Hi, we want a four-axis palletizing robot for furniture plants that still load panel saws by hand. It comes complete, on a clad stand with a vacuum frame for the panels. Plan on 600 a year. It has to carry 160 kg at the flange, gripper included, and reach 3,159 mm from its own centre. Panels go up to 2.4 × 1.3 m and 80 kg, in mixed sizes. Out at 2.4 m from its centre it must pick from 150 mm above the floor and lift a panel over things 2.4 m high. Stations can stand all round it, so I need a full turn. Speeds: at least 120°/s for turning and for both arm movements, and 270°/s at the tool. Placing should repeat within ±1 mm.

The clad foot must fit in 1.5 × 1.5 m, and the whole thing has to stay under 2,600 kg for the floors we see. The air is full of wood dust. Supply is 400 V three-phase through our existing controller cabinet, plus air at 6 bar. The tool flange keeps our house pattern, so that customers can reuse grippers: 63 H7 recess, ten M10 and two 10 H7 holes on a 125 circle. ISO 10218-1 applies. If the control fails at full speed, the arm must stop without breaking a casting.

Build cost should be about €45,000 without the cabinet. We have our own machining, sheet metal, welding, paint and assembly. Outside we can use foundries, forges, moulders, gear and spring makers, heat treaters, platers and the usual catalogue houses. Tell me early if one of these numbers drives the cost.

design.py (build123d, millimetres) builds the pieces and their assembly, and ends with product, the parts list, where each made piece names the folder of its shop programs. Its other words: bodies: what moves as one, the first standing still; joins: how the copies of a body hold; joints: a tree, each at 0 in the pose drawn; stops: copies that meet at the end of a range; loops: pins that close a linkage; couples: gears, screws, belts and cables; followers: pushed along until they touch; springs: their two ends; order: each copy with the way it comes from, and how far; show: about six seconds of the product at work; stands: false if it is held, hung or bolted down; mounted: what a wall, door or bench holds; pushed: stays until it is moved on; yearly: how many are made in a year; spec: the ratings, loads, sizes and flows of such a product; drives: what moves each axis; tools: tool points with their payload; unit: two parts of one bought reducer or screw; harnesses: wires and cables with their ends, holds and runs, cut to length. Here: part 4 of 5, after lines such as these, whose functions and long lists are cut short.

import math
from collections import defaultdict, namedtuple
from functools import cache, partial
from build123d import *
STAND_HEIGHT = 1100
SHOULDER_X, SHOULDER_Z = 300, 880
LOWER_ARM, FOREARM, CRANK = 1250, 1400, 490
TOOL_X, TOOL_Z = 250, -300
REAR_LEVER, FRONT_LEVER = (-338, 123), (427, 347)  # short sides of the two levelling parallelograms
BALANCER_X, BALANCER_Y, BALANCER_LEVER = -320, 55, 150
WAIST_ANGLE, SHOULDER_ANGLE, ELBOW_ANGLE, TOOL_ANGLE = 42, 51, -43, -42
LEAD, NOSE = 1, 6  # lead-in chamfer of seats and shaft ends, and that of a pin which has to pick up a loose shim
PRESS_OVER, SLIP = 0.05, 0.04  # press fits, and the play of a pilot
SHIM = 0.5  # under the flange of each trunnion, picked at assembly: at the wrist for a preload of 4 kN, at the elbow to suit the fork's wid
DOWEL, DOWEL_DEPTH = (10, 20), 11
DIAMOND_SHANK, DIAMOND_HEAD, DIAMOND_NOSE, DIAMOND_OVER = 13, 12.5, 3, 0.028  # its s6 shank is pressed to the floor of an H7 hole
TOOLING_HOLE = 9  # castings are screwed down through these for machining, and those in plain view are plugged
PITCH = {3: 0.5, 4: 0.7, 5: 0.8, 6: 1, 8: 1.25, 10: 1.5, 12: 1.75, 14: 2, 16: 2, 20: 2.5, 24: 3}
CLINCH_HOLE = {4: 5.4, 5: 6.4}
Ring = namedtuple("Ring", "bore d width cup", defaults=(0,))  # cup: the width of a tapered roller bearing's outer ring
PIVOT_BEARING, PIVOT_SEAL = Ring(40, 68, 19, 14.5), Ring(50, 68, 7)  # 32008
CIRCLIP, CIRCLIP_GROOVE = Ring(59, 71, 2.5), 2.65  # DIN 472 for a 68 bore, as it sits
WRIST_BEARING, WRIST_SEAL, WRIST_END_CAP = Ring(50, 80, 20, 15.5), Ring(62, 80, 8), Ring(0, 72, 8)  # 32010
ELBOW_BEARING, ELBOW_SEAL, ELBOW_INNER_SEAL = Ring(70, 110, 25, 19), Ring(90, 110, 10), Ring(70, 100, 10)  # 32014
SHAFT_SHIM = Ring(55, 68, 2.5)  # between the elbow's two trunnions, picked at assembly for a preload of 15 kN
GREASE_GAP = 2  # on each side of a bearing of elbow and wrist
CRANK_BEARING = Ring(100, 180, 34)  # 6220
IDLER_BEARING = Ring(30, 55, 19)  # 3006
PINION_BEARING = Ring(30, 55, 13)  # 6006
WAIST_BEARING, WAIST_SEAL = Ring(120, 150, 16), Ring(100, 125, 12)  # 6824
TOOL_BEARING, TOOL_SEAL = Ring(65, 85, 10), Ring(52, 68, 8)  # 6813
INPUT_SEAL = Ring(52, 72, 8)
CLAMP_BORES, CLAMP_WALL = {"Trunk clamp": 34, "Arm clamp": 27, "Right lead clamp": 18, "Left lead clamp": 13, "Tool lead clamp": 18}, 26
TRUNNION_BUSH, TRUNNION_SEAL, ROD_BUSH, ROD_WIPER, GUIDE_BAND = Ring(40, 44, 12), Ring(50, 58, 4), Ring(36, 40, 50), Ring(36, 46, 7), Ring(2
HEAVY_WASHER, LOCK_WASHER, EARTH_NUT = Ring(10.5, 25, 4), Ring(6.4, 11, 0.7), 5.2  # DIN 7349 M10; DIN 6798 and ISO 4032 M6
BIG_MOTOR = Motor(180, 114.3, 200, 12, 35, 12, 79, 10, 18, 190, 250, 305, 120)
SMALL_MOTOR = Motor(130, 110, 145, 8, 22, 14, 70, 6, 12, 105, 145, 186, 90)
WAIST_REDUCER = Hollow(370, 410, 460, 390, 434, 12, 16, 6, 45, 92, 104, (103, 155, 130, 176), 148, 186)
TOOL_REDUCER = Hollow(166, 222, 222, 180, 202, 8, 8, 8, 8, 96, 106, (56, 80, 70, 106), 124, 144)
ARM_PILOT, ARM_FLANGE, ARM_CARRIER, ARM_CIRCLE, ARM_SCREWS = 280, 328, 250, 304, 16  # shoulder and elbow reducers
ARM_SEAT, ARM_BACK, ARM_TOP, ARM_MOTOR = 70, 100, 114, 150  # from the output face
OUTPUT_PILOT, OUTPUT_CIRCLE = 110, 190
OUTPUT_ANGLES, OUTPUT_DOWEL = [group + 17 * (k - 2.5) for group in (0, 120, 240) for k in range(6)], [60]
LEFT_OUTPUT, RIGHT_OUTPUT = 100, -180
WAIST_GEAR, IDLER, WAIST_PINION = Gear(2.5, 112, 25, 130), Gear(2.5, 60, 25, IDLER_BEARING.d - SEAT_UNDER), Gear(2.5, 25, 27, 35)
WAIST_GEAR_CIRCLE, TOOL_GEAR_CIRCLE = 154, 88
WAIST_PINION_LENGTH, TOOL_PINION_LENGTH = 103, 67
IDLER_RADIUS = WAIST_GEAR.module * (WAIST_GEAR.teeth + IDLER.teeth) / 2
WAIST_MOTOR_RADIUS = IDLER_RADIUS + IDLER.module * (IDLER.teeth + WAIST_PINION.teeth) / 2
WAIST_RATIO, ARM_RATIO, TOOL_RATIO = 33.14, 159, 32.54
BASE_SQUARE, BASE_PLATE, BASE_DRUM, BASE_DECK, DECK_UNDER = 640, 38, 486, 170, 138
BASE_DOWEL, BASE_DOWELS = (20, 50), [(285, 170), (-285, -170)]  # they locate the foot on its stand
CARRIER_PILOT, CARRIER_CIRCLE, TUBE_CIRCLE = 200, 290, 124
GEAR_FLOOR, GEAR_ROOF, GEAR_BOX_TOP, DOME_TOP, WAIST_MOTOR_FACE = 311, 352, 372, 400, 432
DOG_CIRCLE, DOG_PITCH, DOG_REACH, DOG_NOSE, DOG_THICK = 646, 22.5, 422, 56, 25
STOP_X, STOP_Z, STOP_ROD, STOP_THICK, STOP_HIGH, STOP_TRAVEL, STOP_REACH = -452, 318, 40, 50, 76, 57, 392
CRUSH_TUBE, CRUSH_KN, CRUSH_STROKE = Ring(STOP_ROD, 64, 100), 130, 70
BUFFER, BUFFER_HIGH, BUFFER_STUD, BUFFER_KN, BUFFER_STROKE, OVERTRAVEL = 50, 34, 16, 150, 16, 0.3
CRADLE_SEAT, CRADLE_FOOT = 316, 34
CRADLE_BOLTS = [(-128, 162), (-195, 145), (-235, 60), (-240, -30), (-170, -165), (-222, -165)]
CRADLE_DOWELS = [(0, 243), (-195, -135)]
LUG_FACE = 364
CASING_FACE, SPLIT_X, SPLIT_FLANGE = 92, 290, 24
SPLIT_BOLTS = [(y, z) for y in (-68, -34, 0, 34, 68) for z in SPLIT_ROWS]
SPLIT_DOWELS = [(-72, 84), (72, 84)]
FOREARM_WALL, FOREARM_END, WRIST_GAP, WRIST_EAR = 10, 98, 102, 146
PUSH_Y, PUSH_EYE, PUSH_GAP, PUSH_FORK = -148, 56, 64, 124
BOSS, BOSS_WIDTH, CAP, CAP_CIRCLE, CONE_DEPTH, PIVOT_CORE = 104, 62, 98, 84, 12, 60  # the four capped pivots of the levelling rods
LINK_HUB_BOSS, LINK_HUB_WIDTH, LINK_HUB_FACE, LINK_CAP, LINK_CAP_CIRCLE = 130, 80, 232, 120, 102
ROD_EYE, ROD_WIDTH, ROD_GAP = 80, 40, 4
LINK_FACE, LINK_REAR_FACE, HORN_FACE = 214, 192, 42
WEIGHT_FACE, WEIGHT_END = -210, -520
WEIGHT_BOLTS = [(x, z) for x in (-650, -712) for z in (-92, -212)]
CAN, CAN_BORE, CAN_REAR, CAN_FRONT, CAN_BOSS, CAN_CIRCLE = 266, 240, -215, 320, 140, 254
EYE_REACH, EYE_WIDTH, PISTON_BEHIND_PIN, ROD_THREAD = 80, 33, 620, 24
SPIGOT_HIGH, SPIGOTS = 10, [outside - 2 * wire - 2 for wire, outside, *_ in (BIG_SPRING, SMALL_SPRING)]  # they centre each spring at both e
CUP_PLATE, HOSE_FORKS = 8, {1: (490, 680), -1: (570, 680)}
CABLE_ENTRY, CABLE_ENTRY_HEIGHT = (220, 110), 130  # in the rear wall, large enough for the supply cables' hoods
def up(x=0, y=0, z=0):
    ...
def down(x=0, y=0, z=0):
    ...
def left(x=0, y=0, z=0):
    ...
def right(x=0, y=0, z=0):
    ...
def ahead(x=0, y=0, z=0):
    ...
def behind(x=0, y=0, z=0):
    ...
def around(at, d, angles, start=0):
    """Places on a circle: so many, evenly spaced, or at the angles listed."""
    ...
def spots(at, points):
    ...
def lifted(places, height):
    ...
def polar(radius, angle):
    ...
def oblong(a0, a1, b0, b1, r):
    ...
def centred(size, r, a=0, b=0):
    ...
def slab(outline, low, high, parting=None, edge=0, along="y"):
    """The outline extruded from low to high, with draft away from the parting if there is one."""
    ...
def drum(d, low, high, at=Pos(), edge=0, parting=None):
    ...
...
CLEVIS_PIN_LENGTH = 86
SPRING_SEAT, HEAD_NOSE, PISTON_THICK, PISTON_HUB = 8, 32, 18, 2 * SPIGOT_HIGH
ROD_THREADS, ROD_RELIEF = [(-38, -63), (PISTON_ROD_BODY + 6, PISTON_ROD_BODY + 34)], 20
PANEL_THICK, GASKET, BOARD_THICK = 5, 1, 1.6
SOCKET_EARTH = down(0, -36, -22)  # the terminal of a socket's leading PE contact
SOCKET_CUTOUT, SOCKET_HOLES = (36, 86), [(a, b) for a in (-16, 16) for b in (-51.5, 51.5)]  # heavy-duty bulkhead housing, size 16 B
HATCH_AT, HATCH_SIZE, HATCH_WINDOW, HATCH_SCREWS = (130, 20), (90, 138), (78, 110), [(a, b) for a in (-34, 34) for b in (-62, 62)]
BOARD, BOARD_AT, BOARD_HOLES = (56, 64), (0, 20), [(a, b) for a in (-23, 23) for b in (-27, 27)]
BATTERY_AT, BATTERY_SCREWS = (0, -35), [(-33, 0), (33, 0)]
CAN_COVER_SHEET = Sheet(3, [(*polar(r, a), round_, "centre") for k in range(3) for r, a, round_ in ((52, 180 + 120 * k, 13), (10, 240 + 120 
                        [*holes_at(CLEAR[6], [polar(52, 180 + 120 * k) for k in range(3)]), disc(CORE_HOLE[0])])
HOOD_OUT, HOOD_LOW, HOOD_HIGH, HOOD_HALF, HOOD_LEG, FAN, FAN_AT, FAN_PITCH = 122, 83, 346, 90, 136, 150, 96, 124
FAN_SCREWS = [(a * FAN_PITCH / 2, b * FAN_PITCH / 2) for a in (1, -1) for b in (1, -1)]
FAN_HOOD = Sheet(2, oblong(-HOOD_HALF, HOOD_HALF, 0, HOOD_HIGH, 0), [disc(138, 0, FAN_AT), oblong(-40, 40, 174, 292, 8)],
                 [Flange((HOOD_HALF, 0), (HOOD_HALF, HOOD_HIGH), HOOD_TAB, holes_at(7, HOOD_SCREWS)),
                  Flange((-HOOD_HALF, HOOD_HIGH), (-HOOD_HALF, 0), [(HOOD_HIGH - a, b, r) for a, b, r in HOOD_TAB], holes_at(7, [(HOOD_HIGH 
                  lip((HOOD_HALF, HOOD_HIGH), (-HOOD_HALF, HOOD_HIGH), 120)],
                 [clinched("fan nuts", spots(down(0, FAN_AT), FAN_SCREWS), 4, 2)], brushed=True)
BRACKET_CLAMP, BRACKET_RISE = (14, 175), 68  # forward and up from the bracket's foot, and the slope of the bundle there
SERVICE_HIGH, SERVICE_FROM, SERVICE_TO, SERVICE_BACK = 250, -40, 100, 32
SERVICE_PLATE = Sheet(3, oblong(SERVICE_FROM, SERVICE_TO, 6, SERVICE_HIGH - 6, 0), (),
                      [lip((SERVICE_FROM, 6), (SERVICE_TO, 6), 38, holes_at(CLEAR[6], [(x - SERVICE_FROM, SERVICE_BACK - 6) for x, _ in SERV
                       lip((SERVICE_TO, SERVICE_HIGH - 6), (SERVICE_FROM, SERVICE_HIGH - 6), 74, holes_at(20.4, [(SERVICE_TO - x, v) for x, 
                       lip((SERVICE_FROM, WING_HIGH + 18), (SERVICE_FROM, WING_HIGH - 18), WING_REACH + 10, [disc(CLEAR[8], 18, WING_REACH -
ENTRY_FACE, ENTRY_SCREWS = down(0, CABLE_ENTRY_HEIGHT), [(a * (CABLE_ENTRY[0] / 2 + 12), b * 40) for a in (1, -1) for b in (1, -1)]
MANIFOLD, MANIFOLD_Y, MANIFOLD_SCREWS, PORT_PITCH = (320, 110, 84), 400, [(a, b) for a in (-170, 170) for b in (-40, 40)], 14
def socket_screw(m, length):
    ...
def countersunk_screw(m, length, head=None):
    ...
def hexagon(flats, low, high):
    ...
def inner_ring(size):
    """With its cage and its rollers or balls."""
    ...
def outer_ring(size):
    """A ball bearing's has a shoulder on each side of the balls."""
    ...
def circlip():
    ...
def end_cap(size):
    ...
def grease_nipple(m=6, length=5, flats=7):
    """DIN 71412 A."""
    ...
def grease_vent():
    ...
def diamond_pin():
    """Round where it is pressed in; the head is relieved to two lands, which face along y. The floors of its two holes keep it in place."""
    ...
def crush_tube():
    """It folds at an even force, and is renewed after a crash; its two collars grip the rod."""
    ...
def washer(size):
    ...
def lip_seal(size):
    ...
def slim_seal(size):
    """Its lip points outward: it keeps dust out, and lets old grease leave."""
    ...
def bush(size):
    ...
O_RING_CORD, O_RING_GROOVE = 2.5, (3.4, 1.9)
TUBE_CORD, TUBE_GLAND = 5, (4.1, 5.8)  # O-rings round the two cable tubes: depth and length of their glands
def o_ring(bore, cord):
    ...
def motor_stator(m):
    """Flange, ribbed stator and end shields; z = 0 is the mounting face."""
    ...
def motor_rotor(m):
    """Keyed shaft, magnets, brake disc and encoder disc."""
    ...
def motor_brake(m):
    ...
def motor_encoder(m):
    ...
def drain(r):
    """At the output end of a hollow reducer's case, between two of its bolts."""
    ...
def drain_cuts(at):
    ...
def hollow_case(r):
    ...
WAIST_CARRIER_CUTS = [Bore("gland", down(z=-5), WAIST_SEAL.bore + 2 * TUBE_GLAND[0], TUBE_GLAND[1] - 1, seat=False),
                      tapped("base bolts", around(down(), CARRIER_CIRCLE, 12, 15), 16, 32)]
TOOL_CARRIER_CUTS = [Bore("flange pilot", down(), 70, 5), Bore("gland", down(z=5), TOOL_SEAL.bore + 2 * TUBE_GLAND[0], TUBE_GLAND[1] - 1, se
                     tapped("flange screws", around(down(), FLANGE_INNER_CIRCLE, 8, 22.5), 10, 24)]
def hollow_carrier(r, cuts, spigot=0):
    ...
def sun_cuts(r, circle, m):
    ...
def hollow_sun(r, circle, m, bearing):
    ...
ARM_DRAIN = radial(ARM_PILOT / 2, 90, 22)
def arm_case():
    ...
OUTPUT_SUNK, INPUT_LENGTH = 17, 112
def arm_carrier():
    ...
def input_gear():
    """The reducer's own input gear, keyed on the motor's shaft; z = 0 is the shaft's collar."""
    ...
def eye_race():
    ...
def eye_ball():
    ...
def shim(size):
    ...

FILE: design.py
def fan():
    """Frame, hub, blades and wire guard."""
    with BuildPart() as part:
        add(slab([(*p, 10, "centre") for p in (FAN_SCREWS[k] for k in (0, 2, 3, 1))], 0, 6, along="z"))
        add(drum(FAN, 0, 38))
        add(drum(FAN - 8, 0, 38), mode=Mode.SUBTRACT)
        add(drum(52, 6, 41))
        add([Solid.make_box(44, 30, 2).moved(at * Rot(35, 0, 0) * Pos(0, -15)) for at in around(up(z=20), 46, 7)])
        add([Solid.make_box(54, 3, 3).moved(at * Pos(0, -1.5)) for at in around(up(z=37), 40, 8)])
        add([spun(ring(d - 4, d, 38, 40)) for d in (72, 92, 112, 132)])
        machine([clearing("screws", spots(up(z=6), FAN_SCREWS), 4, 6)])
    return part.part


def eye_bolt():
    """DIN 580 M20."""
    with BuildPart() as eye:
        add(spun([(0, -28), (10, -28), (10, 0), (20, 0), (16, 14), (0, 14)]))
        add(Solid.make_torus(28, 8).moved(ahead(z=38) * Rot(0, 72, 0)))
    return eye.part


def buffer():
    """It stays crushed, and is renewed after a crash."""
    return spun([(0, -BUFFER_STUD), (5, -BUFFER_STUD), (5, 0), (BUFFER / 2, 0), (BUFFER / 2 - 3, BUFFER_HIGH), (0, BUFFER_HIGH)])


CLAMP_HEIGHT = 40


def clamp_cuts():
    return [tapped("screw", [down()], 8, 16)._replace(depth=16.5)]


def harness_clamp(bore):
    """Hinged, rubber-lined pipe clamp with a snap lock and an M8 boss; the bundle runs along x."""
    with BuildPart() as clamp:
        add(drum(16, 0, CLAMP_HEIGHT - bore / 2 - 1))
        add(spun(ring(bore, bore + 9, -10, 10, 1)).moved(ahead(z=CLAMP_HEIGHT)))
        machine(clamp_cuts())
    return clamp.part


def main_socket():
    """Bulkhead housing of size 16 B with its insert, PE terminal and locking lever."""
    with BuildPart() as socket:
        add(slab(centred((44, 114), 5), 0, 4, along="z"))
        add(slab(centred((43, 93), 6), 4, 28, along="z"))
        add(slab(centred((34, 84), 3), -14, 0, along="z"))
        add(slab(centred((12, 10), 1), -8, 0, along="z").moved(SOCKET_EARTH))
        add([slab(oblong(a - 2, a + 2, -40, 40, 1), 12, 38, along="z") for a in (-23, 23)])
        add(slab(centred((35, 85), 3), 16, 28, along="z"), mode=Mode.SUBTRACT)
        machine([clearing("screws", spots(up(z=4), SOCKET_HOLES), 4, 4)])
    return socket.part


def earth_bar():
    """Each wire goes in from below, under a clamp screw of its own."""
    long, wide, high = EARTH_BAR
    ways = [EARTH_PITCH * k for k in range(-3, 4)]
    with BuildPart() as bar:
        add(slab(centred((long, wide), 1), 0, high, along="z"))
        add([drum(7, high, high + 4, up(x), (0, 1)) for x in ways])
        machine([clearing("screws", spots(up(z=high), EARTH_SCREWS), 6, high), Holes("ways", [right(x, -wide / 2, high / 2) for x in ways], 5.3, wide - 2)])
    return bar.part


def bulkhead(outside, mouth, depth):
    """A round panel fitting with an M20 x 1.5 neck."""
    with BuildPart() as fitting:
        add(hexagon(24, 0, 8))
        add(drum(22, 8, outside))
        add(drum(20, -14, 0))
        add(drum(mouth, outside - depth, outside), mode=Mode.SUBTRACT)
    return fitting.part


def nut(m, flats, high):
    return hexagon(flats, 0, high).cut(drum(m, 0, high))


def core_plug():
    r = CORE_HOLE[0] / 2
    return spun([(0, 0), (r - 3, 0), (r - 3, -12), (r - 1, -12), (r + 0.7, -8), (r + 0.7, 0), (r + 3, 0), (r + 2, 1.5), (0, 1.5)])


def hole_plug():
    r = TOOLING_HOLE / 2
    return spun([(0, -8), (r - 0.5, -8), (r + 0.2, -6), (r + 0.2, 0), (0, 0)])


def clinch_nut(m):
    r, shank = m / 2, CLINCH_HOLE[m] / 2 + 0.02
    return spun([(r, -1.8), (shank, -1.8), (shank, 0), (r + 2, 0), (r + 2, 3), (r, 3)])


def hexagon_screw(m, length, flats, high):
    return drum(m, -length, 0).fuse(hexagon(flats, 0, high))


def brush_plate():
    """A frame with two rows of bristles, which close round the cables."""
    long, high = CABLE_ENTRY
    with BuildPart() as plate:
        add(slab(centred((long + 44, high + 30), 8), 0, 4, along="z"))
        add([slab(centred(CABLE_ENTRY, 8), 2, 4, along="z"), slab(centred((long - 2, 4), 1), 0, 2, along="z")], mode=Mode.SUBTRACT)
        machine([clearing("screws", spots(up(z=4), ENTRY_SCREWS), 5, 4)])
    return plate.part


def battery_pack():
    with BuildPart() as pack:
        add(slab(centred((74, 20), 4), 0, 2, along="z"))
        add(slab(centred((56, 34), 4), 0, 18, edge=(0, 3), along="z"))
        machine([clearing("screws", spots(up(z=2), BATTERY_SCREWS), 3, 2)])
    return pack.part


SPACER = 8


def board_spacer():
    return hexagon(5.5, 0, SPACER).fuse(drum(3, -3, 0)).cut(drum(3, 2, SPACER))


STEM_TOP, STEM_END, STEM_PORT = 62, -92, ahead(18, 0, 53)
CUP_THREAD, CUP_PITCH, CUP_ENGAGED = 13.2, 1.337, 9  # G 1/4


def cup_stem():
    """Spring plunger with its lock nut and push-in elbow."""
    with BuildPart() as stem:
        add(spun(stepped(STEM_END, [(CUP_THREAD, STEM_END + CUP_ENGAGED), (14, -76), (13, -34), (16, 24), (10, 44), (14, STEM_TOP)])))
        add([hexagon(22, 0, 7), drum(11, -18, 0, STEM_PORT)])
        add([drum(5, STEM_END, STEM_TOP - 5), drum(4, -18, 0, STEM_PORT)], mode=Mode.SUBTRACT)
    return stem.part


def suction_cup():
    return spun([(9, -2), (9, 3), (17, 3), (30, -4), (22, -12), (42, -28), (39, -29), (17, -13), (24, -4), (16, -4), (16, -2)])


def cup_nipple():
    """The rubber is vulcanised over its flange."""
    r = CUP_THREAD / 2
    body = spun([(2.5, -4), (16, -4), (16, -2), (9, -2), (9, 3), (r, 3), (r, -2), (2.5, -2)])
    return body.fuse(nut(CUP_THREAD, 19, CUP_ENGAGED - 3).moved(up(z=3)))


def manifold():
    """Twenty ejectors, each with its valves and vacuum switch, on one rail with a pressure switch and a fieldbus node."""
    long, wide, high = MANIFOLD
    with BuildPart() as block:
        add(slab(centred((long + 44, wide), 4), 0, 6, along="z"))
        add(slab(centred((long, wide - 4), 3), 6, 44, along="z"))
        add([slab(oblong(x - 6.4, x + 6.4, -48, 50, 0), 44, high, along="z") for x in (PORT_PITCH * (k - 9.5) for k in range(20))])
        machine([clearing("screws", spots(up(z=6), MANIFOLD_SCREWS), 5, 6)])
    return block.part


ROBOT = up(z=STAND_HEIGHT) * Rot(0, 0, 180)
BASE = ROBOT * Rot(0, 0, -WAIST_ANGLE)
FLOOR = BASE * up(z=-STAND_HEIGHT)
SHOULDER = ROBOT * up(SHOULDER_X, 0, SHOULDER_Z)
ARM, CRANK_ARM = SHOULDER * Rot(0, SHOULDER_ANGLE, 0), SHOULDER * Rot(0, -ELBOW_ANGLE, 0)
ELBOW = ARM * up(z=LOWER_ARM) * Rot(0, -SHOULDER_ANGLE, 0)
FORE = ELBOW * Rot(0, -ELBOW_ANGLE, 0)
WRIST = FORE * up(FOREARM) * Rot(0, ELBOW_ANGLE, 0)
TOOL = WRIST * up(TOOL_X, 0, TOOL_Z) * Rot(0, 0, TOOL_ANGLE)
PUSH = CRANK_ARM * up(-CRANK, PUSH_Y) * Rot(0, ELBOW_ANGLE + SHOULDER_ANGLE, 0)
ROD_OFFSET = BOSS_WIDTH + ROD_GAP + ROD_WIDTH / 2
REAR_ROD = SHOULDER * up(REAR_LEVER[0], LUG_FACE - ROD_OFFSET, REAR_LEVER[1]) * Rot(0, SHOULDER_ANGLE - 90, 0)
FRONT_ROD = ELBOW * up(FRONT_LEVER[0], LINK_FACE - ROD_OFFSET, FRONT_LEVER[1]) * Rot(0, -ELBOW_ANGLE, 0)
PIN_RUN, PIN_RISE = SHOULDER_X - BALANCER_X - polar(BALANCER_LEVER, SHOULDER_ANGLE)[0], polar(BALANCER_LEVER, SHOULDER_ANGLE)[1]
PIN_DISTANCE = math.hypot(PIN_RUN, PIN_RISE)
BALANCER = ROBOT * up(BALANCER_X, BALANCER_Y, SHOULDER_Z) * Rot(0, 90 - math.degrees(math.atan2(PIN_RISE, PIN_RUN)), 0)
PISTON_AT = PIN_DISTANCE - PISTON_BEHIND_PIN
SPRING_LENGTH = round(CAN_FRONT - SPRING_SEAT - PISTON_AT, 2)
INNER_SPRING_LENGTH = SPRING_LENGTH - 2 * SPIGOT_HIGH
SPRING_SEATS = {"Outer spring": 0, "Inner spring": SPIGOT_HIGH}


def point(frame, x=0, y=0, z=0):
    return [round(v, 3) for v in (frame * Pos(x, y, z)).position]


def way(frame, x=0, y=0, z=1):
    return [round(v, 6) for v in (frame * Pos(x, y, z)).position - frame.position]


# ================================================================ the list of pieces
# The foundry delivers the aluminium castings in T6, and the iron ones stress relieved.
BLUE, WHITE, BLACK, ZINC = "#123fae paint", "#ecece8 paint", "black paint", "zinc steel"
IRON, ALLOY, SHAFT, C45, CASE_STEEL = "ductile iron", "aluminium A356", "alloy steel 42CrMo4", "steel C45", "case-hardening steel 16MnCr5"
PLATE, SHEET, PROFILE, LIGHT_SHEET = "mild steel S235", "steel DC01", "aluminium 6061-T6", "aluminium 5052-H32"
PIECES = {name: {"folder": name.lower().replace(" ", "_"), "material": material, "finish": finish} for material, finish, names in (
    (IRON, BLUE, ("Base", "Turret", "Motor base", "Motor plate", "Cradle", "Lower arm", "Crank", "Push rod", "Balancer can")),
    ("cast iron", BLUE, ("Counterweight",)),
    (ALLOY, BLUE, ("Elbow casing", "Forearm", "Elbow link", "Rear rod", "Front rod", "Wrist housing")),
    (SHAFT, BLUE, ("Rod pin", "Push pin", "Push sleeve", "Elbow trunnion", "Link trunnion", "Wrist trunnion", "Balancer trunnion")),
    (SHAFT, "blackened steel", ("Seal sleeve", "Clevis pin", "Crank stub", "Idler pin", "Pinion stub", "Stop rod")),
    (SHAFT, "chrome", ("Piston rod",)),
    (C45, BLUE, ("Pivot cap", "Hub cap")),
    (IRON, BLUE, ("Balancer head",)),
    (IRON, "blackened steel", ("Piston", "Rod eye")),
    (C45, "blackened steel", ("End plate", "Hub end plate", "Hub spacer", "Waist tube", "Wrist tube")),
    (C45, "yellow zinc steel", ("Tool flange",)),
    (CASE_STEEL, "steel", ("Waist gear", "Idler", "Waist pinion", "Tool gear", "Tool pinion")),
    ("spring steel", "blackened steel", ("Outer spring", "Inner spring")),
    (SHEET, BLUE, ("Arm cover", "Can cover")),
    (SHEET, BLACK, ("Fan hood",)),
    (SHEET, ZINC, ("Harness bracket", "Service plate")),
    (SHEET, WHITE, ("Side panel", "End panel", "Rear panel", "Top panel", "Mirrored top panel")),
    ("stainless steel 304", "steel", ("Elbow shim", "Wrist shim")),
    (PLATE, BLUE, ("Connector plate", "Battery hatch", "Casing cover")),
    ("structural steel S355", BLUE, ("Waist dog", "Waist stop")),
    ("structural steel S355", "#e0a020 paint", ("Lifting bracket",)),
    (PLATE, "grey paint", ("Floor plate", "Column", "Top plate", "Gusset")),
    (PROFILE, WHITE, ("Hub plate", "Outer rail", "Inner rail", "End rail", "Cross bar", "Corner strut", "Side strut", "Cross brace", "Slope brace",
                      "Corner plate", "Cup bridge", "Lead bridge")),
    (LIGHT_SHEET, WHITE, ("Valve tray", "Slope cover", "Hose duct")),
    ("rubber NBR", "black rubber", ("Plate gasket", "Hatch gasket")),
    ("FR4", "green", ("Battery board",))) for name in names}
MODELS = {}


def female(cuts):
    return [{"male": False, "d": cut.thread[0], "pitch": PITCH[cut.thread[0]], "from": point(at), "to": point(at, z=-cut.thread[1])}
            for cut in cuts if isinstance(cut, Holes) and cut.thread for at in cut.places]


def thread(d, start, end, male=True, pitch=None):
    return [{"male": male, "d": d, "pitch": pitch or PITCH[d], "from": [0, 0, start], "to": [0, 0, end]}]


def buy(name, what, model, finish="steel", material="steel", **more):
    PIECES[name], MODELS[name] = {"bought": what, "finish": finish, "material": material, **more}, model


for size, motor, what, grams in (("Big", BIG_MOTOR, "AC servo motor 400 V 5.5 kW 21 A 35 N m, to 4000 rpm, with oil seal, 24 V brake and absolute encoder", (16500, 7000, 3400, 600)),
                                 ("Small", SMALL_MOTOR, "AC servo motor 400 V 1.3 kW 8.3 N m, to 5000 rpm, with oil seal, 24 V brake and absolute encoder", (5200, 2000, 1500, 300))):
    buy(f"{size} stator", what, partial(motor_stator, motor), BLACK, grams=grams[0])
    buy(f"{size} rotor", what, partial(motor_rotor, motor), grams=grams[1], threads=female([end_thread(down(z=-motor.reach))]))
    buy(f"{size} brake", what, partial(motor_brake, motor), BLACK, grams=grams[2])
    buy(f"{size} encoder", what, partial(motor_encoder, motor), BLACK, "aluminium", grams=grams[3])
for axis, reducer, what, grams, cuts, spigot, sun in (
        ("Waist", WAIST_REDUCER, f"hollow cycloidal reducer {WAIST_RATIO}:1, 3920 N m", (34000, 52000, 5000), WAIST_CARRIER_CUTS, CARRIER_PILOT, (WAIST_GEAR_CIRCLE, 8, WAIST_BEARING)),
        ("Tool", TOOL_REDUCER, f"hollow cycloidal reducer {TOOL_RATIO}:1, 780 N m", (7000, 9000, 1100), TOOL_CARRIER_CUTS, 0, (TOOL_GEAR_CIRCLE, 6, TOOL_BEARING))):
    buy(f"{axis} reducer case", what, partial(hollow_case, reducer), BLUE, grams=grams[0], threads=female(drain_cuts(drain(reducer))))
    buy(f"{axis} reducer carrier", what, partial(hollow_carrier, reducer, cuts, spigot), grams=grams[1], threads=female(cuts))
    buy(f"{axis} reducer sun", what, partial(hollow_sun, reducer, *sun), grams=grams[2], threads=female(sun_cuts(reducer, *sun[:2])))
for part, model, finish, grams in (("case", arm_case, BLUE, 12000), ("carrier", arm_carrier, "steel", 42000), ("input", input_gear, "steel", 900)):
    buy(f"Arm reducer {part}", f"cycloidal reducer {ARM_RATIO}:1, 4900 N m", model, finish, grams=grams)
PIECES["Arm reducer case"]["threads"] = female(drain_cuts(ARM_DRAIN))
BEARINGS = {"Pivot": (PIVOT_BEARING, "tapered roller bearing 32008"), "Wrist": (WRIST_BEARING, "tapered roller bearing 32010"),
            "Elbow": (ELBOW_BEARING, "tapered roller bearing 32014"), "Crank": (CRANK_BEARING, "ball bearing 6220-2RS C3"),
            "Idler": (IDLER_BEARING, "double-row ball bearing 3006"), "Pinion": (PINION_BEARING, "ball bearing 6006 C3"),
            "Waist": (WAIST_BEARING, "ball bearing 6824"), "Tool": (TOOL_BEARING, "ball bearing 6813")}
for name, (size, what) in BEARINGS.items():
    for part, model in (("inner", inner_ring), ("outer", outer_ring)):
        buy(f"{name} bearing {part}", f"{what}, {size.bore}x{size.d}x{size.width}", partial(model, size), material="bearing steel 100Cr6")
SEALS = {"Pivot": PIVOT_SEAL, "Wrist": WRIST_SEAL, "Elbow": ELBOW_SEAL, "Elbow inner": ELBOW_INNER_SEAL, "Waist": WAIST_SEAL, "Tool": TOOL_SEAL, "Input": INPUT_SEAL}
for name, size in SEALS.items():
    buy(f"{name} seal", f"radial shaft seal DIN 3760 {size.bore}x{size.d}x{size.width}", partial(lip_seal, size), "black rubber", "rubber NBR")
END_CAPS = {"Wrist": WRIST_END_CAP}
for name, size in END_CAPS.items():
    buy(f"{name} end cap", f"rubber-covered sealing cap {size.d}x{size.width}", partial(end_cap, size), "black rubber", "rubber NBR")
for name, bore, cord in (("Waist", WAIST_REDUCER.pilot + 2, O_RING_CORD), ("Tool", TOOL_REDUCER.pilot + 2, O_RING_CORD), ("Arm", ARM_PILOT + 4, O_RING_CORD),
                         ("Waist tube", WAIST_SEAL.bore - 1, TUBE_CORD), ("Wrist tube", TOOL_SEAL.bore - 1, TUBE_CORD)):
    buy(f"{name} O-ring", f"ORING {bore}x{cord}", partial(o_ring, bore, cord), "black rubber", "rubber NBR")
for name, size in (("Trunnion bush", TRUNNION_BUSH), ("Rod bush", ROD_BUSH)):
    buy(name, f"wrapped PTFE-lined bronze bush {size.bore}x{size.d}x{size.width}", partial(bush, size), "bronze", "phosphor bronze")
for part, model in (("inner", eye_ball), ("outer", eye_race)):
    buy(f"Eye bearing {part}", "PTFE-lined spherical plain bearing GE 35-2RS with seals, 35x55x25", model, material="bearing steel 100Cr6")
for name, size in (("Pivot", Ring(40, 50, CIRCLIP.width)), ("Push", Ring(40, 50, PUSH_EYE - 2 * PUSH_SEAT)), ("Shaft", SHAFT_SHIM)):
    buy(f"{name} shim", f"pack of shim rings DIN 988 {size.bore}x{size.d}, {size.width} thick", partial(shim, size))
buy("Circlip", "circlip for bores DIN 472 68x2.5", circlip, "blackened steel", "spring steel", flexible=True)
buy("Guide band", f"bronze-filled PTFE guide strip {GUIDE_BAND.width}x1.5, cut from the roll", partial(washer, GUIDE_BAND), "#6b4a2b plastic", "PTFE", flexible=True)
buy("Trunnion seal", f"slim shaft seal {TRUNNION_SEAL.bore}x{TRUNNION_SEAL.d}x{TRUNNION_SEAL.width}", partial(slim_seal, TRUNNION_SEAL), "black rubber", "rubber NBR")
buy("Rod wiper", f"metal-cased rod wiper {ROD_WIPER.bore}x{ROD_WIPER.d}x{ROD_WIPER.width}", partial(lip_seal, ROD_WIPER), "black rubber", "rubber NBR")
buy("Grease vent", "grease relief valve with M6 taper thread, opens at 0.2 bar", grease_vent, ZINC, threads=thread(6, 0, -5))
buy("Grease nipple", "grease nipple DIN 71412 A M6", grease_nipple, ZINC, threads=thread(6, 0, -5))
buy("Shaft nipple", f"grease nipple DIN 71412 A M{SHAFT_NIPPLE}", partial(grease_nipple, SHAFT_NIPPLE, 9, 17), ZINC, threads=thread(SHAFT_NIPPLE, 0, -9))
buy("Crush tube", f"aluminium crush tube {CRUSH_TUBE.d}x{CRUSH_TUBE.width} with end collars, {CRUSH_KN} kN over {CRUSH_STROKE} mm", crush_tube, "aluminium", "aluminium")
buy("Stop rod screw", "countersunk socket screw M16x70", partial(countersunk_screw, 16, 70, STOP_HEAD), BLUE, threads=thread(16, -26, -70))
buy("Heavy washer", "hardened washer DIN 7349 10.5x25x4", partial(washer, HEAVY_WASHER), ZINC)
buy("Painted heavy washer", PIECES["Heavy washer"]["bought"], partial(washer, HEAVY_WASHER), BLUE)
buy("Lock washer", "serrated lock washer DIN 6798 A 6.4", partial(washer, LOCK_WASHER), ZINC)
buy("Earth stud", "ISO4017 M6x25", partial(hexagon_screw, 6, 25, 10, 4), ZINC)
buy("Earth nut", "ISO4032 M6", partial(nut, 6, 10, EARTH_NUT), ZINC)
buy("Earth bar", "brass earth bar, 7 ways for 10 mm2", earth_bar, "brass", "brass")
buy("Base dowel", "ISO2338 20x50", partial(spun, ring(0, BASE_DOWEL[0], 0, BASE_DOWEL[1], 2)))
buy("Piston nut", "ISO4032 M24", partial(nut, ROD_THREAD, 36, 21.5), ZINC)
for size in CLINCH_HOLE:
    buy(f"Clinch nut M{size}", f"self-clinching nut M{size}", partial(clinch_nut, size), ZINC, threads=thread(size, -1.8, 3, False))
buy("Hole plug", f"flush plug for a {TOOLING_HOLE} mm hole", hole_plug, BLUE, "rubber NBR")
buy("Core plug", f"sealing cap for a {CORE_HOLE[0]} mm hole", core_plug, BLUE, "rubber NBR")
buy("Clamp screw", "ISO10642 M8x40", partial(countersunk_screw, 8, 40), BLUE)
buy("Cover screw", "ISO10642 M5x12", partial(countersunk_screw, 5, 12), BLUE)
buy("Mounting bolt", "ISO4017 M20x70", partial(hexagon_screw, 20, 70, 30, 12.5), ZINC)
buy("Mounting washer", "ISO7089 M20", partial(spun, ring(21, 37, 0, 3)), ZINC)
buy("Dowel", "ISO2338 10x20", partial(spun, ring(0, DOWEL[0], 0, DOWEL[1], LEAD)))
buy("Diamond pin", f"hardened diamond locating pin, shank {DOWEL[0]} s6 x {DIAMOND_SHANK}, head {DOWEL[0] - SLIP:g} x {DIAMOND_HEAD}", diamond_pin)
buy("Fan", "axial fan 150 mm 24 V 18 W with finger guard", fan, "aluminium", "aluminium", grams=750)
buy("Eye bolt", "lifting eye bolt DIN 580 M20", eye_bolt, "yellow zinc steel", threads=thread(20, 0, -28))
buy("Stop pad", f"polyamide crush buffer {BUFFER}x{BUFFER_HIGH} with M10 stud, {BUFFER_KN} kN over {BUFFER_STROKE} mm", buffer, BLUE, "PA6", threads=thread(10, 0, -BUFFER_STUD))
buy("Grease plug", "hexagon screw plug M10 with sealing ring", partial(hexagon_screw, 10, 7.5, 14, 7), ZINC, threads=thread(10, 0, -7.5))
for name, bore in CLAMP_BORES.items():
    buy(name, f"hinged rubber-lined pipe clamp {bore} mm with snap lock and M8 boss", partial(harness_clamp, bore), ZINC, grams=70, threads=female(clamp_cuts()))
buy("Main socket", "heavy-duty bulkhead socket size 16 B, modular crimp insert", main_socket, "grey paint", "aluminium", grams=340)
buy("Brush plate", f"cable entry plate with brushes, for a {CABLE_ENTRY[0]}x{CABLE_ENTRY[1]} cut-out", brush_plate, "black plastic", "PA6")
buy("User socket", "M23 panel socket, 26 pins", partial(bulkhead, 24, 18, 2), "nickel", "brass", threads=thread(20, 0, -14, pitch=1.5))
buy("Air port", "bulkhead push-in fitting M20x1.5 for 8 mm hose", partial(bulkhead, 16, 6, 30), "nickel", "brass", threads=thread(20, 0, -14, pitch=1.5))
buy("Panel nut", "lock nut M20x1.5", partial(nut, 20, 24, 4), "nickel", "brass", threads=thread(20, 0, 4, False, 1.5))
buy("Battery pack", "lithium battery pack 3.6 V, two AA cells in a holder, with lead", battery_pack, "black plastic", "ABS", grams=55)
buy("Board spacer", "hexagon spacer M3x8, male and female", board_spacer, "brass", "brass", threads=thread(3, 0, -3) + thread(3, SPACER, 2, False))
buy("Cup stem", "spring plunger M16, 25 mm stroke, with G 1/4 end, lock nut and 6 mm push-in fitting", cup_stem, "nickel", "brass", grams=170,
    threads=thread(16, 0, -34) + thread(CUP_THREAD, STEM_END + CUP_ENGAGED, STEM_END, pitch=CUP_PITCH))
CUP = "bellows suction cup 80 mm with vulcanised G 1/4 nipple"
buy("Suction cup", CUP, suction_cup, "#d9d6c3 rubber", "rubber NBR")
buy("Cup nipple", CUP, cup_nipple, "aluminium", "aluminium", threads=thread(CUP_THREAD, CUP_ENGAGED, -2, False, CUP_PITCH))
buy("Ejector manifold", "vacuum ejector manifold 24 V 20 W, 20 stations with supply, blow-off and non-return valves and vacuum switches, and a pressure switch at the inlet", manifold, "light grey plastic", "aluminium", grams=4200)
PIECES["Piston rod"]["threads"] = thread(ROD_THREAD, *ROD_THREADS[0]) + thread(ROD_THREAD, *ROD_THREADS[1])

# ================================================================ every copy, in the order of assembly
# Screws are class 12.9. They, the piston nut, the rod eye and the cups go in with thread locker; sealant goes under the heads of the reducers' output bolts.
# The M10 of the forearm and of the hub plate are tightened to 60 N m, or 36 kN, on heavy washers, which put 90 MPa on the aluminium.
# Liquid gasket seals the motor base and the motors' flanges. Grease goes in at each reducer's input side and out at the drain by its output.
PLACES, BODIES, JOINS, ORDER = defaultdict(list), defaultdict(list, base=[]), [], []


def copy(name, body, place):
    PLACES[name].append(place)
    BODIES[body].append(f"{name}-{len(PLACES[name])}")
    return BODIES[body][-1]


def join(how, first, *others):
    JOINS.extend([first, other, how] for other in others)


class Bench:
    """A sub-assembly: the copies that go into it, each with the way it comes from."""

    def __init__(self, name):
        self.name, self.steps = name, []

    def step(self, copies, frame, travel, *more):
        """They come along the frame's z; more: the further moves on their way out, in that frame."""
        move = {"path": [way(frame, *v) for v in ((0, 0, travel), *more)]} if more else {"from": way(frame, z=math.copysign(1, travel)), "travel": abs(travel)}
        self.steps.append({"put": list(copies), **(move if self.steps else {})})
        return copies

    def put(self, name, body, place, travel=60, along=None):
        return self.step([copy(name, body, place)], along or place, travel)[0]

    def put_all(self, name, body, places, travel=60):
        return self.step([copy(name, body, place) for place in places], places[0], travel)

    def take(self, other, frame, travel, *more):
        ORDER.append({"group": other.name, "steps": other.steps})
        self.step([f"@{other.name}"], frame, travel, *more)

    def screws(self, body, places, m, length, *more, painted=False):
        """Those that are in place when the arm is sprayed are painted with it."""
        name = f"{'Painted screw' if painted else 'Screw'} M{m}x{length}"
        PIECES[name], MODELS[name] = {"bought": f"ISO4762 M{m}x{length}", "finish": BLUE if painted else ZINC}, partial(socket_screw, m, length)
        return self.step([copy(name, body, place) for place in places], places[0], length + 2, *more)

    def dowels(self, piece, places, depth=DOWEL_DEPTH, name="Dowel"):
        join("press", piece, *self.put_all(name, body_of(piece), lifted(places, -depth), 25))

    def diamond_pins(self, piece, places):
        self.dowels(piece, places, DIAMOND_SHANK, "Diamond pin")

    def locators(self, piece, places):
        """A round dowel, and a diamond pin whose lands lie across the line between the two."""
        first, second = places
        self.dowels(piece, [first])
        self.diamond_pins(piece, [Plane(second.position, first.position - second.position, Plane(second).z_dir).location])

    def bearing(self, name, housing, shaft_body, floor, flipped=False):
        """Pressed into the housing down to its floor; gives the inner ring."""
        place = floor * down(z=BEARINGS[name][0].width) if flipped else floor
        inner, outer = self.step([copy(f"{name} bearing inner", shaft_body, place), copy(f"{name} bearing outer", body_of(housing), place)], floor, 60)
        join("press", outer, housing)
        return inner

    def plugs(self, piece, places):
        join("press", piece, *(self.put("Hole plug", body_of(piece), place, 12) for place in places))

    def seal(self, name, housing, mouth):
        join("press", self.put(f"{name} seal", body_of(housing), mouth * up(z=-SEALS[name].width), 30), housing)

    def cap(self, name, body, face, circle, travel=30, nipple=CAP_THICK):
        self.put(name, body, face, travel)
        self.screws(body, around(face * up(z=CAP_THICK - 6), circle, 4, 45), 6, 16, painted=True)
        self.put("Grease nipple", body, face * up(z=nipple), 20)

    def clamp(self, key, name, body, seat, wall, *path):
        CLAMPS[key] = self.step([copy(name, body, seat)], seat, *path)[0], seat
        if wall == CLAMP_WALL:
            self.put("Clamp screw", body, seat * down(z=-wall), 45)
        else:
            self.screws(body, [seat * down(z=-wall)], 8, {3: 12, CUP_PLATE: 20}.get(wall, 30))


def body_of(name):
    return next(body for body, names in BODIES.items() if name in names)


def moved(frame, places):
    return [frame * place for place in places]


def both_ends(places, thick):
    return places + [place * down(z=-thick) for place in places]


def prepare_rod_pivot(bench, housing, frame, boss, rod_body):
    """The circlip, and from the rod's side the inner bearing, the seal and its sleeve."""
    face = frame * boss
    clip = face * up(z=-CONE_DEPTH - PIVOT_BEARING.width - CIRCLIP.width)
    join("snap", bench.put("Circlip", body_of(housing), clip, 40), housing)
    cone = bench.bearing("Pivot", housing, rod_body, clip * down())
    bench.seal("Pivot", housing, face * down(z=2 - BOSS_WIDTH))
    bench.put("Seal sleeve", rod_body, face * down(z=SLEEVE_LENGTH - BOSS_WIDTH - ROD_GAP), 20)
    bench.put("Grease vent", body_of(housing), frame * pivot_vent(boss), 10)
    return housing, face, cone


def pin_rod(bench, rod, pivot):
    """A tube backs the inner cone while the pin is pressed in. The pair has its preload when the end plate draws the outer cone on to the shim."""
    (housing, face, cone), body = pivot, body_of(rod)
    floor = face * up(z=-CONE_DEPTH - PIVOT_BEARING.width)
    pin = bench.put("Rod pin", body, face * down(z=-BOSS_WIDTH - ROD_GAP - ROD_WIDTH), ROD_PIN_LENGTH + 2)
    bench.put("Pivot shim", body, floor * up(z=-CIRCLIP.width), 40)
    join("press", pin, cone, bench.bearing("Pivot", housing, body, floor))
    bench.put("End plate", body, face * up(z=-CONE_DEPTH), 20)
    bench.screws(body, [face * up(z=END_PLATE_THICK - CONE_DEPTH)], 10, 25)
    bench.cap("Pivot cap", body_of(housing), face, CAP_CIRCLE)


def build_panel(name, sheet, place, body="base", m=5):
    """A sheet with its clinch nuts."""
    bench = Bench(f"{name.lower()} {len(PLACES[name]) + 1}")
    panel = bench.put(name, body, place)
    for at in (at for cut in sheet.cuts for at in cut.places):
        join("press", bench.put(f"Clinch nut M{m}", body, place * at * down(z=-sheet.thick), 10), panel)
    return bench


def build_motor(axis, size, body, face, clock):
    bench = Bench(f"{axis} motor")
    parts = bench.step([copy(f"{size} stator", body, face), copy(f"{size} rotor", f"{axis} rotor", clock), copy(f"{size} brake", body, face), copy(f"{size} encoder", body, face)], face, 0)
    MOTORS[axis] = (face, *parts)
    return bench


def key_pinion(bench, name, keeper, body, clock, motor, length, screw):
    """The screw in the motor's shaft draws the keeper on to the pinion; gives both, and the place of the screw's head."""
    end = clock * up(z=-motor.collar - length)
    head = end * down(z=-END_PLATE_THICK)
    pinion, keeper = bench.put(name, body, end, -motor.reach), bench.put(keeper, body, end * down() if keeper == "End plate" else end, 40, head)
    bench.screws(body, [head], 10, screw)
    return pinion, keeper, head


def bolt_motor(bench, unit, body, face, motor, length, *path):
    bench.take(unit, face, *path)
    bench.screws(body, around(face * up(z=motor.flange), motor.circle, 4, 45), motor.screw, length)


def build_hollow_reducer(name, r, case, carrier, sun, gear, circle, m, length):
    """case, carrier, sun: (body, place)."""
    bench = Bench(f"{name.lower()} reducer")
    bench.step([copy(f"{name} reducer {part}", *where) for part, where in (("case", case), ("carrier", carrier), ("sun", sun))], case[1], 0)
    bench.put(f"{name} O-ring", case[0], case[1] * up(z=r.seat - O_RING_GROOVE[1] / 2), 120)
    bench.put(f"{name} gear", sun[0], sun[1] * up(z=r.gear_at))
    bench.screws(sun[0], around(sun[1] * up(z=r.gear_at + gear.width - m), circle, 6), m, length)
    return bench


MOTORS, CLAMPS, PIVOTS = {}, {}, {}
GEAR_TRAIN = ROBOT * TRAIN
IDLER_AXIS, WAIST_MOTOR_AXIS = GEAR_TRAIN * up(IDLER_RADIUS, 0, BASE_DECK + WAIST_REDUCER.gear_at), GEAR_TRAIN * up(WAIST_MOTOR_RADIUS, 0, WAIST_MOTOR_FACE)
HOOD = GEAR_TRAIN * behind(WAIST_MOTOR_RADIUS + HOOD_OUT, 0, GEAR_BOX_TOP + HOOD_LOW)

PANEL = BASE * CONNECTOR_FACE * up(z=GASKET)
EARTH_LUG = LOCK_WASHER.width + EARTH_NUT
HATCH = PANEL * up(*HATCH_AT, PANEL_THICK + GASKET)
BOARD_PLACE = HATCH * down(*BOARD_AT, -SPACER)
BRACKET = ROBOT * BRACKET_FOOT * right(0, 22)
SERVICE = WRIST * SERVICE_FOOT * right(0, SERVICE_BACK)


def shelf(x, v):
    return SERVICE * left(x, SERVICE_HIGH, v + 6)


def build_waist(robot):
    turret = robot.put("Turret", "turret", ROBOT)
    cone = robot.bearing("Waist", turret, "waist gear", ROBOT * down(z=GEAR_BOX_TOP))
    deck = up(z=BASE_DECK)
    robot.take(build_hollow_reducer("Waist", WAIST_REDUCER, ("turret", ROBOT * deck), ("base", BASE * deck), ("waist gear", GEAR_TRAIN * deck),
                                    WAIST_GEAR, WAIST_GEAR_CIRCLE, 8, 30), ROBOT, -130)
    join("press", cone, "Waist reducer sun-1")
    robot.screws("turret", around(ROBOT * down(z=BASE_DECK + WAIST_REDUCER.step + 13), WAIST_REDUCER.circle, WAIST_REDUCER.count), 12, 55, painted=True)
    robot.put("Waist tube O-ring", "base", BASE * up(z=BASE_DECK - 6 + TUBE_GLAND[1] / 2), -30)
    robot.put("Base", "base", BASE, -200)
    robot.screws("base", around(BASE * down(z=DECK_UNDER), CARRIER_CIRCLE, 12, 15), 16, 60)
    robot.put("Waist tube", "base", BASE * up(z=DECK_UNDER), -420)
    robot.screws("base", around(BASE * down(z=DECK_UNDER - 6), TUBE_CIRCLE, 4), 6, 16)
    robot.seal("Waist", turret, ROBOT * up(z=DOME_TOP))
    robot.put_all("Grease plug", "turret", moved(ROBOT, WAIST_GREASE), 20)
    robot.put("Grease plug", "turret", ROBOT * deck * drain(WAIST_REDUCER), 20)
    robot.clamp("base", "Trunk clamp", "base", BASE * BASE_CLAMP, CLAMP_WALL, 20, (-300, 0, 0))
    for (key, seat), travel in zip(LEAD_CLAMPS.items(), (200, -200)):
        robot.clamp(key, f"{key.title()} lead clamp", "turret", ROBOT * seat, CLAMP_WALL, 5, (travel, 0, 0))
    top = GEAR_TRAIN * up(z=GEAR_BOX_TOP)
    idler, cover = Bench("idler"), Bench("motor base")
    cone = idler.bearing("Idler", idler.put("Idler", "idler", IDLER_AXIS * Rot(0, 0, 180 / IDLER.teeth)), "turret", IDLER_AXIS * down(z=IDLER_BEARING.width))
    join("press", idler.put("Idler pin", "turret", IDLER_AXIS, -80), cone)
    cover.put("Motor base", "turret", top)
    cover.take(idler, top, -30)
    cover.screws("turret", [top * up(IDLER_RADIUS, 0, IDLER_PAD)], 10, 25)
    robot.locators(turret, spots(top, GEAR_BOX_DOWELS))
    robot.take(cover, top, 90, (400, 0, 0))
    robot.screws("turret", spots(top * up(z=17), GEAR_BOX_SCREWS), 10, 35)
    face, clock = WAIST_MOTOR_AXIS * Rot(0, 0, -90), WAIST_MOTOR_AXIS * Rot(0, 0, 180)
    motor = build_motor("waist", "Big", "turret", face, clock)
    pinion, stub, seat = key_pinion(motor, "Waist pinion", "Pinion stub", "waist rotor", clock, BIG_MOTOR, WAIST_PINION_LENGTH, 60)
    inner, _ = motor.step([copy("Pinion bearing inner", "waist rotor", seat), copy("Pinion bearing outer", "turret", seat)], seat, 30)
    join("press", stub, pinion, inner)
    bolt_motor(robot, motor, "turret", face, BIG_MOTOR, 35, 140, (0, 400, 0))
    robot.take(build_panel("Fan hood", FAN_HOOD, HOOD, "turret", 4), HOOD, -220)
    for side in (HOOD_SEATS[:2], HOOD_SEATS[2:]):
        robot.screws("turret", lifted(moved(top, side), 2), 6, 12, (250, 0, 0))
    robot.put("Fan", "turret", HOOD * down(0, FAN_AT))
    robot.screws("turret", spots(HOOD * down(0, FAN_AT, -6), FAN_SCREWS), 4, 12)
    robot.put("Waist dog", "turret", ROBOT * DOG_SEAT, 100, ROBOT * ahead())
    robot.screws("turret", around(ROBOT * DOG_SEAT * up(z=DOG_THICK), DOG_CIRCLE, DOG_ANGLES), 16, 50, painted=True)
    for face in STOP_FACES + CRANK_STOPS:
        robot.put("Stop pad", "turret", ROBOT * face, 20)
    bracket = Bench("harness bracket")
    bracket.put("Harness bracket", "turret", BRACKET)
    bracket.clamp("waist", "Trunk clamp", "turret", BRACKET * down(*BRACKET_CLAMP) * Rot(0, 0, -BRACKET_RISE), 3, 60)
    robot.take(bracket, ROBOT, 800)
    robot.screws("turret", spots(ROBOT * BRACKET_FOOT * up(z=3), BRACKET_SCREWS), 6, 12)


def build_shoulder(robot):
    """Lower arm and crank get their pins while each lies alone on the press."""
    arm, crank = Bench("lower arm"), Bench("crank")
    arm_face, crank_face = ARM * left(y=LEFT_OUTPUT), CRANK_ARM * right(y=RIGHT_OUTPUT)
    lower = arm.put("Lower arm", "lower arm", ARM)
    arm.diamond_pins(lower, around(arm_face, OUTPUT_CIRCLE, OUTPUT_DOWEL))
    for key, seat, travel in zip(("arm low", "arm high"), ARM_CLAMPS, (-450, 550)):
        arm.clamp(key, "Arm clamp", "lower arm", ARM * seat * Rot(0, 0, 90), CLAMP_WALL, 20, (travel, 0, 0))
    arm.plugs(lower, moved(ARM, ARM_TOOLING))
    arm.screws("lower arm", [ARM * LUG_END], 12, 20)
    for face in ARM_STOPS:
        arm.put("Stop pad", "lower arm", ARM * face, 20)
    web, seat = crank.put("Crank", "crank", CRANK_ARM), CRANK_ARM * left(y=CRANK_BEARING_FACE)
    crank.diamond_pins(web, around(crank_face, OUTPUT_CIRCLE, OUTPUT_DOWEL))
    crank.locators(web, spots(CRANK_ARM * right(y=WEIGHT_FACE), WEIGHT_DOWELS))
    stub = crank.put("Crank stub", "crank", CRANK_ARM * left(y=STUB_FACE))
    inner, _ = crank.step([copy("Crank bearing inner", "crank", seat), copy("Crank bearing outer", "lower arm", seat)], seat, 60)
    join("press", stub, web, inner)
    arm.take(crank, ARM * right(), 300)
    robot.take(arm, ROBOT * Rot(0, -35, 0), 500)
    for axis, drive, piece, link in (("shoulder", ROBOT * LEFT_DRIVE, lower, arm_face), ("elbow", ROBOT * RIGHT_DRIVE * Rot(0, 0, 180), web, crank_face)):
        face, body = drive * up(z=ARM_MOTOR), body_of(piece)
        reducer, plate = Bench(f"{axis} reducer"), Bench(f"{axis} motor plate")
        reducer.step([copy("Arm reducer case", "turret", drive), copy("Arm reducer carrier", body, link)], drive, 0)
        reducer.put("Arm O-ring", "turret", drive * up(z=ARM_SEAT + O_RING_GROOVE[1] / 2), -90)
        reducer.put("Arm O-ring", "turret", drive * up(z=ARM_BACK - O_RING_GROOVE[1] / 2), 30)
        robot.take(reducer, drive, 200)
        robot.step([copy("Grease plug", "turret", drive * ARM_DRAIN)], ROBOT, -10, (400, 0, 0))
        robot.screws(body, around(link * up(z=ARM_TOP - OUTPUT_SUNK), OUTPUT_CIRCLE, OUTPUT_ANGLES), 16, 120)
        plate.seal("Input", plate.put("Motor plate", "turret", face), face * up(z=INPUT_SEAL.width - 24))
        robot.take(plate, drive, 80)
        robot.screws("turret", around(face * up(z=PLATE_RIM - 2), ARM_CIRCLE, ARM_SCREWS), 12, 90, painted=True)
        robot.put_all("Grease plug", "turret", moved(face, GREASE_PORTS), 20)
        motor = build_motor(axis, "Big", "turret", face, face)
        motor.put("Arm reducer input", f"{axis} rotor", face * up(z=-BIG_MOTOR.collar), -80)
        motor.screws(f"{axis} rotor", [face * down(z=-BIG_MOTOR.collar - INPUT_LENGTH)], 10, 60)
        bolt_motor(robot, motor, "turret", face, BIG_MOTOR, 35, 160)


def build_cradle(robot):
    cradle = Bench("cradle")
    PIVOTS["lug"] = prepare_rod_pivot(cradle, cradle.put("Cradle", "turret", ROBOT), ROBOT, LUG, "rear rod")
    cradle.plugs("Cradle-1", moved(ROBOT, CRADLE_TOOLING))
    cradle.put("Eye bolt", "turret", ROBOT * EYE_SEAT, 40)
    robot.locators("Turret-1", spots(ROBOT * up(z=CRADLE_SEAT), CRADLE_DOWELS))
    robot.take(cradle, ROBOT, 40, (-600, 0, 0))
    robot.screws("turret", spots(ROBOT * up(z=CRADLE_SEAT + CRADLE_FOOT - 4), CRADLE_BOLTS), 16, 50, painted=True)


def build_waist_stop(robot):
    """The rod ties the two lugs together, so that they share the blow."""
    stop, seats = Bench("waist stop"), moved(BASE, STOP_SEATS)
    rod = stop.put("Stop rod", "base", seats[0])
    stop.put("Waist stop", "waist stop", BASE * left(STOP_X, -STOP_THICK / 2, STOP_Z), 220)
    join("press", rod, *(stop.put("Crush tube", "base", seat, -110) for seat in seats))
    robot.take(stop, BASE * behind(), 150)
    for at in moved(BASE, STOP_SCREWS):
        robot.put("Stop rod screw", "base", at, 72)


def build_balancer(robot):
    can, piston, eye = Bench("balancer"), Bench("piston"), Bench("rod eye")
    seat, head = BALANCER * up(z=PISTON_AT), BALANCER * up(z=CAN_FRONT)
    piston.put("Piston rod", "piston", seat * up(z=PISTON_HUB))
    piston.put("Piston", "piston", seat, -70)
    piston.put("Piston nut", "piston", seat * down(z=-PISTON_THICK), 30)
    piston.steps.append({"put": [copy("Guide band", "piston", seat * up(z=-(PISTON_THICK + GUIDE_BAND.width) / 2))], "in_place": "wound"})
    shell = can.put("Balancer can", "balancer", BALANCER)
    for face in CAN_TRUNNIONS:
        join("press", can.put("Trunnion bush", "balancer", BALANCER * face * up(z=-TRUNNION_SEAL.width - TRUNNION_BUSH.width), 30), shell)
        join("press", can.put("Trunnion seal", "balancer", BALANCER * face * up(z=-TRUNNION_SEAL.width), 30), shell)
    can.take(piston, BALANCER, 500)
    for name, z in SPRING_SEATS.items():
        can.put(name, "balancer", seat * up(z=z), 600)
    lid = can.put("Balancer head", "balancer", head, 250)
    join("press", lid, can.put("Rod bush", "balancer", head * up(z=HEAD_NOSE - ROD_WIPER.width - 2 * LEAD - ROD_BUSH.width), 250),
         can.put("Rod wiper", "balancer", head * down(z=HEAD_NOSE), -250))
    can.screws("balancer", around(head * up(z=HEAD_THICK - 8), CAN_CIRCLE, 12, 15), 8, 25, painted=True)
    pin = BALANCER * up(z=PIN_DISTANCE) * Rot(0, -90, 0)
    housing = eye.put("Rod eye", "piston", pin)
    race, _ = eye.step([copy("Eye bearing outer", "piston", pin * left()), copy("Eye bearing inner", "lower arm", pin * left())], pin * left(), 40)
    join("press", race, housing)
    can.take(eye, BALANCER, 40)
    robot.take(can, BALANCER, -750)
    robot.step([copy("Clevis pin", "lower arm", ARM * CLEVIS_FACE)], ARM * CLEVIS_FACE, CLEVIS_PIN_LENGTH + 2, (-200, 0, 0))
    robot.screws("lower arm", around(ARM * CLEVIS_FACE * up(z=6), CLEVIS_CIRCLE, CLEVIS_SCREWS), 6, 16)
    for face in moved(ROBOT, CRADLE_TRUNNIONS):
        robot.cap("Balancer trunnion", "turret", face, CAP_CIRCLE, 70, 0)
    cover = robot.put("Can cover", "balancer", BALANCER * down(z=CAN_REAR))
    robot.screws("balancer", lifted(moved(BALANCER, CAN_COVER_SCREWS), CAN_COVER_SHEET.thick), 6, 12, painted=True)
    join("press", robot.put("Core plug", "balancer", BALANCER * down(z=CAN_REAR - CAN_COVER_SHEET.thick), 20), cover)


def fit_hub_bearings(bench, housing, name, faces, vents, body):
    bench.put_all("Grease vent", body_of(housing), moved(FORE, vents), 10)
    cones = []
    for face in faces:
        floor = face * up(z=-seat_depth(BEARINGS[name][0], SEALS[name]))
        inner, place = (f"{name} end cap", up(z=-GREASE_GAP - END_CAPS[name].width)) if name in END_CAPS else (f"{name} inner seal", down(z=-GREASE_GAP))
        join("press", bench.put(inner, body_of(housing), floor * place, along=floor), housing)
        cones.append(bench.bearing(name, housing, body, floor))
        bench.seal(name, housing, face * up(z=-LEAD))
    return cones


def fit_trunnion(bench, name, shim, body, face, circle, travel=120, nipple="Grease nipple"):
    seat = face * up(z=SHIM)
    bench.put(shim, body, face, 10)
    shaft = bench.put(name, body, seat, travel)
    bench.screws(body, around(seat * up(z=TRUNNION_FLANGE - 8), circle, 6), 8, 20, painted=True)
    bench.put(nipple, body, seat * NIPPLES[name], 10)
    return shaft


def build_forearm(robot):
    fore, beam_, link, rod = Bench("forearm"), Bench("forearm beam"), Bench("elbow link"), Bench("push rod")
    casing = fore.put("Elbow casing", "forearm", FORE)
    fit_hub_bearings(fore, casing, "Elbow", moved(FORE, [left(y=CASING_FACE), right(y=-CASING_FACE)]), ELBOW_VENTS, "lower arm")
    fore.plugs(casing, moved(FORE, CASING_TOOLING))
    tube = beam_.put("Forearm", "forearm", FORE)
    beam_.plugs(tube, moved(FORE, FOREARM_TOOLING))
    for key, seat, travel in zip(("fore root", "fore end"), moved(FORE, FOREARM_CLAMPS), (-120, 340)):
        beam_.clamp(key, "Arm clamp", "forearm", seat, CLAMP_WALL, 12, (travel, 0, 0))
    fit_hub_bearings(beam_, tube, "Wrist", moved(FORE, [left(FOREARM, FOREARM_END), right(FOREARM, -FOREARM_END)]), WRIST_VENTS, "wrist")
    joint = FORE * ahead(SPLIT_X)
    fore.locators(casing, spots(joint, SPLIT_DOWELS))
    fore.take(beam_, joint, 30)
    seats = spots(joint * up(z=SPLIT_FLANGE), SPLIT_BOLTS)
    fore.put_all("Painted heavy washer", "forearm", seats, 10)
    fore.screws("forearm", lifted(seats, HEAVY_WASHER.width), 10, 50, painted=True)
    for at in moved(FORE, CASING_BLANKS + FOREARM_BLANKS):
        fore.screws("forearm", [at], 8, 10, painted=True)
    robot.take(fore, ARM, 400)
    fit_trunnion(robot, "Elbow trunnion", "Elbow shim", "lower arm", ARM * ELBOW_RIGHT, ELBOW_CIRCLE, ELBOW_SPAN, "Shaft nipple")
    robot.put("Shaft shim", "lower arm", ARM * ELBOW_RIGHT * down(z=SHIM + SHIM_SEAT))
    shaft = fit_trunnion(robot, "Link trunnion", "Elbow shim", "lower arm", ARM * ELBOW_LEFT, ELBOW_CIRCLE)
    plate = link.put("Elbow link", "elbow link", ELBOW)
    link.plugs(plate, both_ends(moved(ELBOW, LINK_TOOLING), 22))
    hub, floor = ELBOW * LINK_HUB, ELBOW * LINK_HUB * up(z=-LINK_SEATS[0])
    cone = link.bearing("Wrist", plate, "lower arm", ELBOW * LINK_HUB_BACK * up(z=-LINK_SEATS[1]))
    link.seal("Wrist", plate, ELBOW * LINK_HUB_BACK * up(z=-LEAD))
    link.put("Grease vent", "elbow link", ELBOW * LINK_VENT, 10)
    PIVOTS["link front"] = prepare_rod_pivot(link, plate, ELBOW, LINK_FRONT, "front rod")
    PIVOTS["link rear"] = prepare_rod_pivot(link, plate, ELBOW, LINK_REAR, "rear rod")
    robot.take(link, hub, 100)
    robot.put("Hub spacer", "lower arm", floor * up(z=-HUB_SPACER_LENGTH))
    join("press", shaft, cone, robot.bearing("Wrist", plate, "lower arm", floor))
    end = ARM * left(0, LINK_HUB_FACE - CONE_DEPTH, LOWER_ARM)
    robot.put("Hub end plate", "lower arm", end, 20)
    robot.screws("lower arm", around(end * up(z=HUB_END_THICK), HUB_END_CIRCLE, 3), 8, TIE_SCREW)
    robot.cap("Hub cap", "elbow link", hub, LINK_CAP_CIRCLE)
    bar = rod.put("Push rod", "push rod", PUSH)
    rod.plugs(bar, both_ends(moved(PUSH, PUSH_TOOLING), 40))
    for z, nipple, vent in zip((0, LOWER_ARM), PUSH_NIPPLES, PUSH_VENTS):
        faces = [PUSH * left(0, PUSH_EYE / 2, z), PUSH * right(0, -PUSH_EYE / 2, z)]
        body = "forearm" if z else "crank"
        rod.bearing("Pivot", bar, body, faces[0] * up(z=-PUSH_SEAT))
        rod.put("Push shim", body, faces[1] * up(z=PUSH_SEAT - PUSH_EYE))
        rod.bearing("Pivot", bar, body, faces[1] * up(z=-PUSH_SEAT))
        rod.put("Grease nipple", "push rod", PUSH * nipple, 10)
        rod.put("Grease vent", "push rod", PUSH * vent, 10)
        for face in faces:
            rod.seal("Pivot", bar, face)
    robot.take(rod, CRANK_ARM * behind(), 150, (0, 400, 0))
    for body, frame in (("crank", CRANK_ARM), ("forearm", FORE)):
        outer, inner = frame * right(-CRANK, PUSH_Y - PUSH_FORK / 2), frame * left(-CRANK, PUSH_Y + PUSH_FORK / 2)
        robot.put("Push pin", body, outer, 110)
        robot.screws(body, around(outer * up(z=CAP_THICK - 6), CAP_CIRCLE, 4, 45), 6, 16, painted=True)
        robot.put("Push sleeve", body, inner, 50)
        robot.screws(body, [inner * up(z=-12)], 10, 30)
    robot.put("Counterweight", "crank", CRANK_ARM, 350, CRANK_ARM * right())
    join("press", robot.put("Core plug", "crank", CRANK_ARM * right(CORE_HOLE[1], WEIGHT_END, CORE_HOLE[2]), 20), "Counterweight-1")
    robot.plugs("Counterweight-1", moved(CRANK_ARM, WEIGHT_TOOLING))
    robot.screws("crank", [CRANK_ARM * left(x, -184, z) for x, z in WEIGHT_BOLTS], 16, 50, painted=True)


def fit_bulkheads(bench, name, body, faces, thick=SERVICE_PLATE.thick):
    fittings = bench.put_all(name, body, faces, 30)
    bench.put_all("Panel nut", body, [face * down(z=-thick) for face in faces], 20)
    return fittings
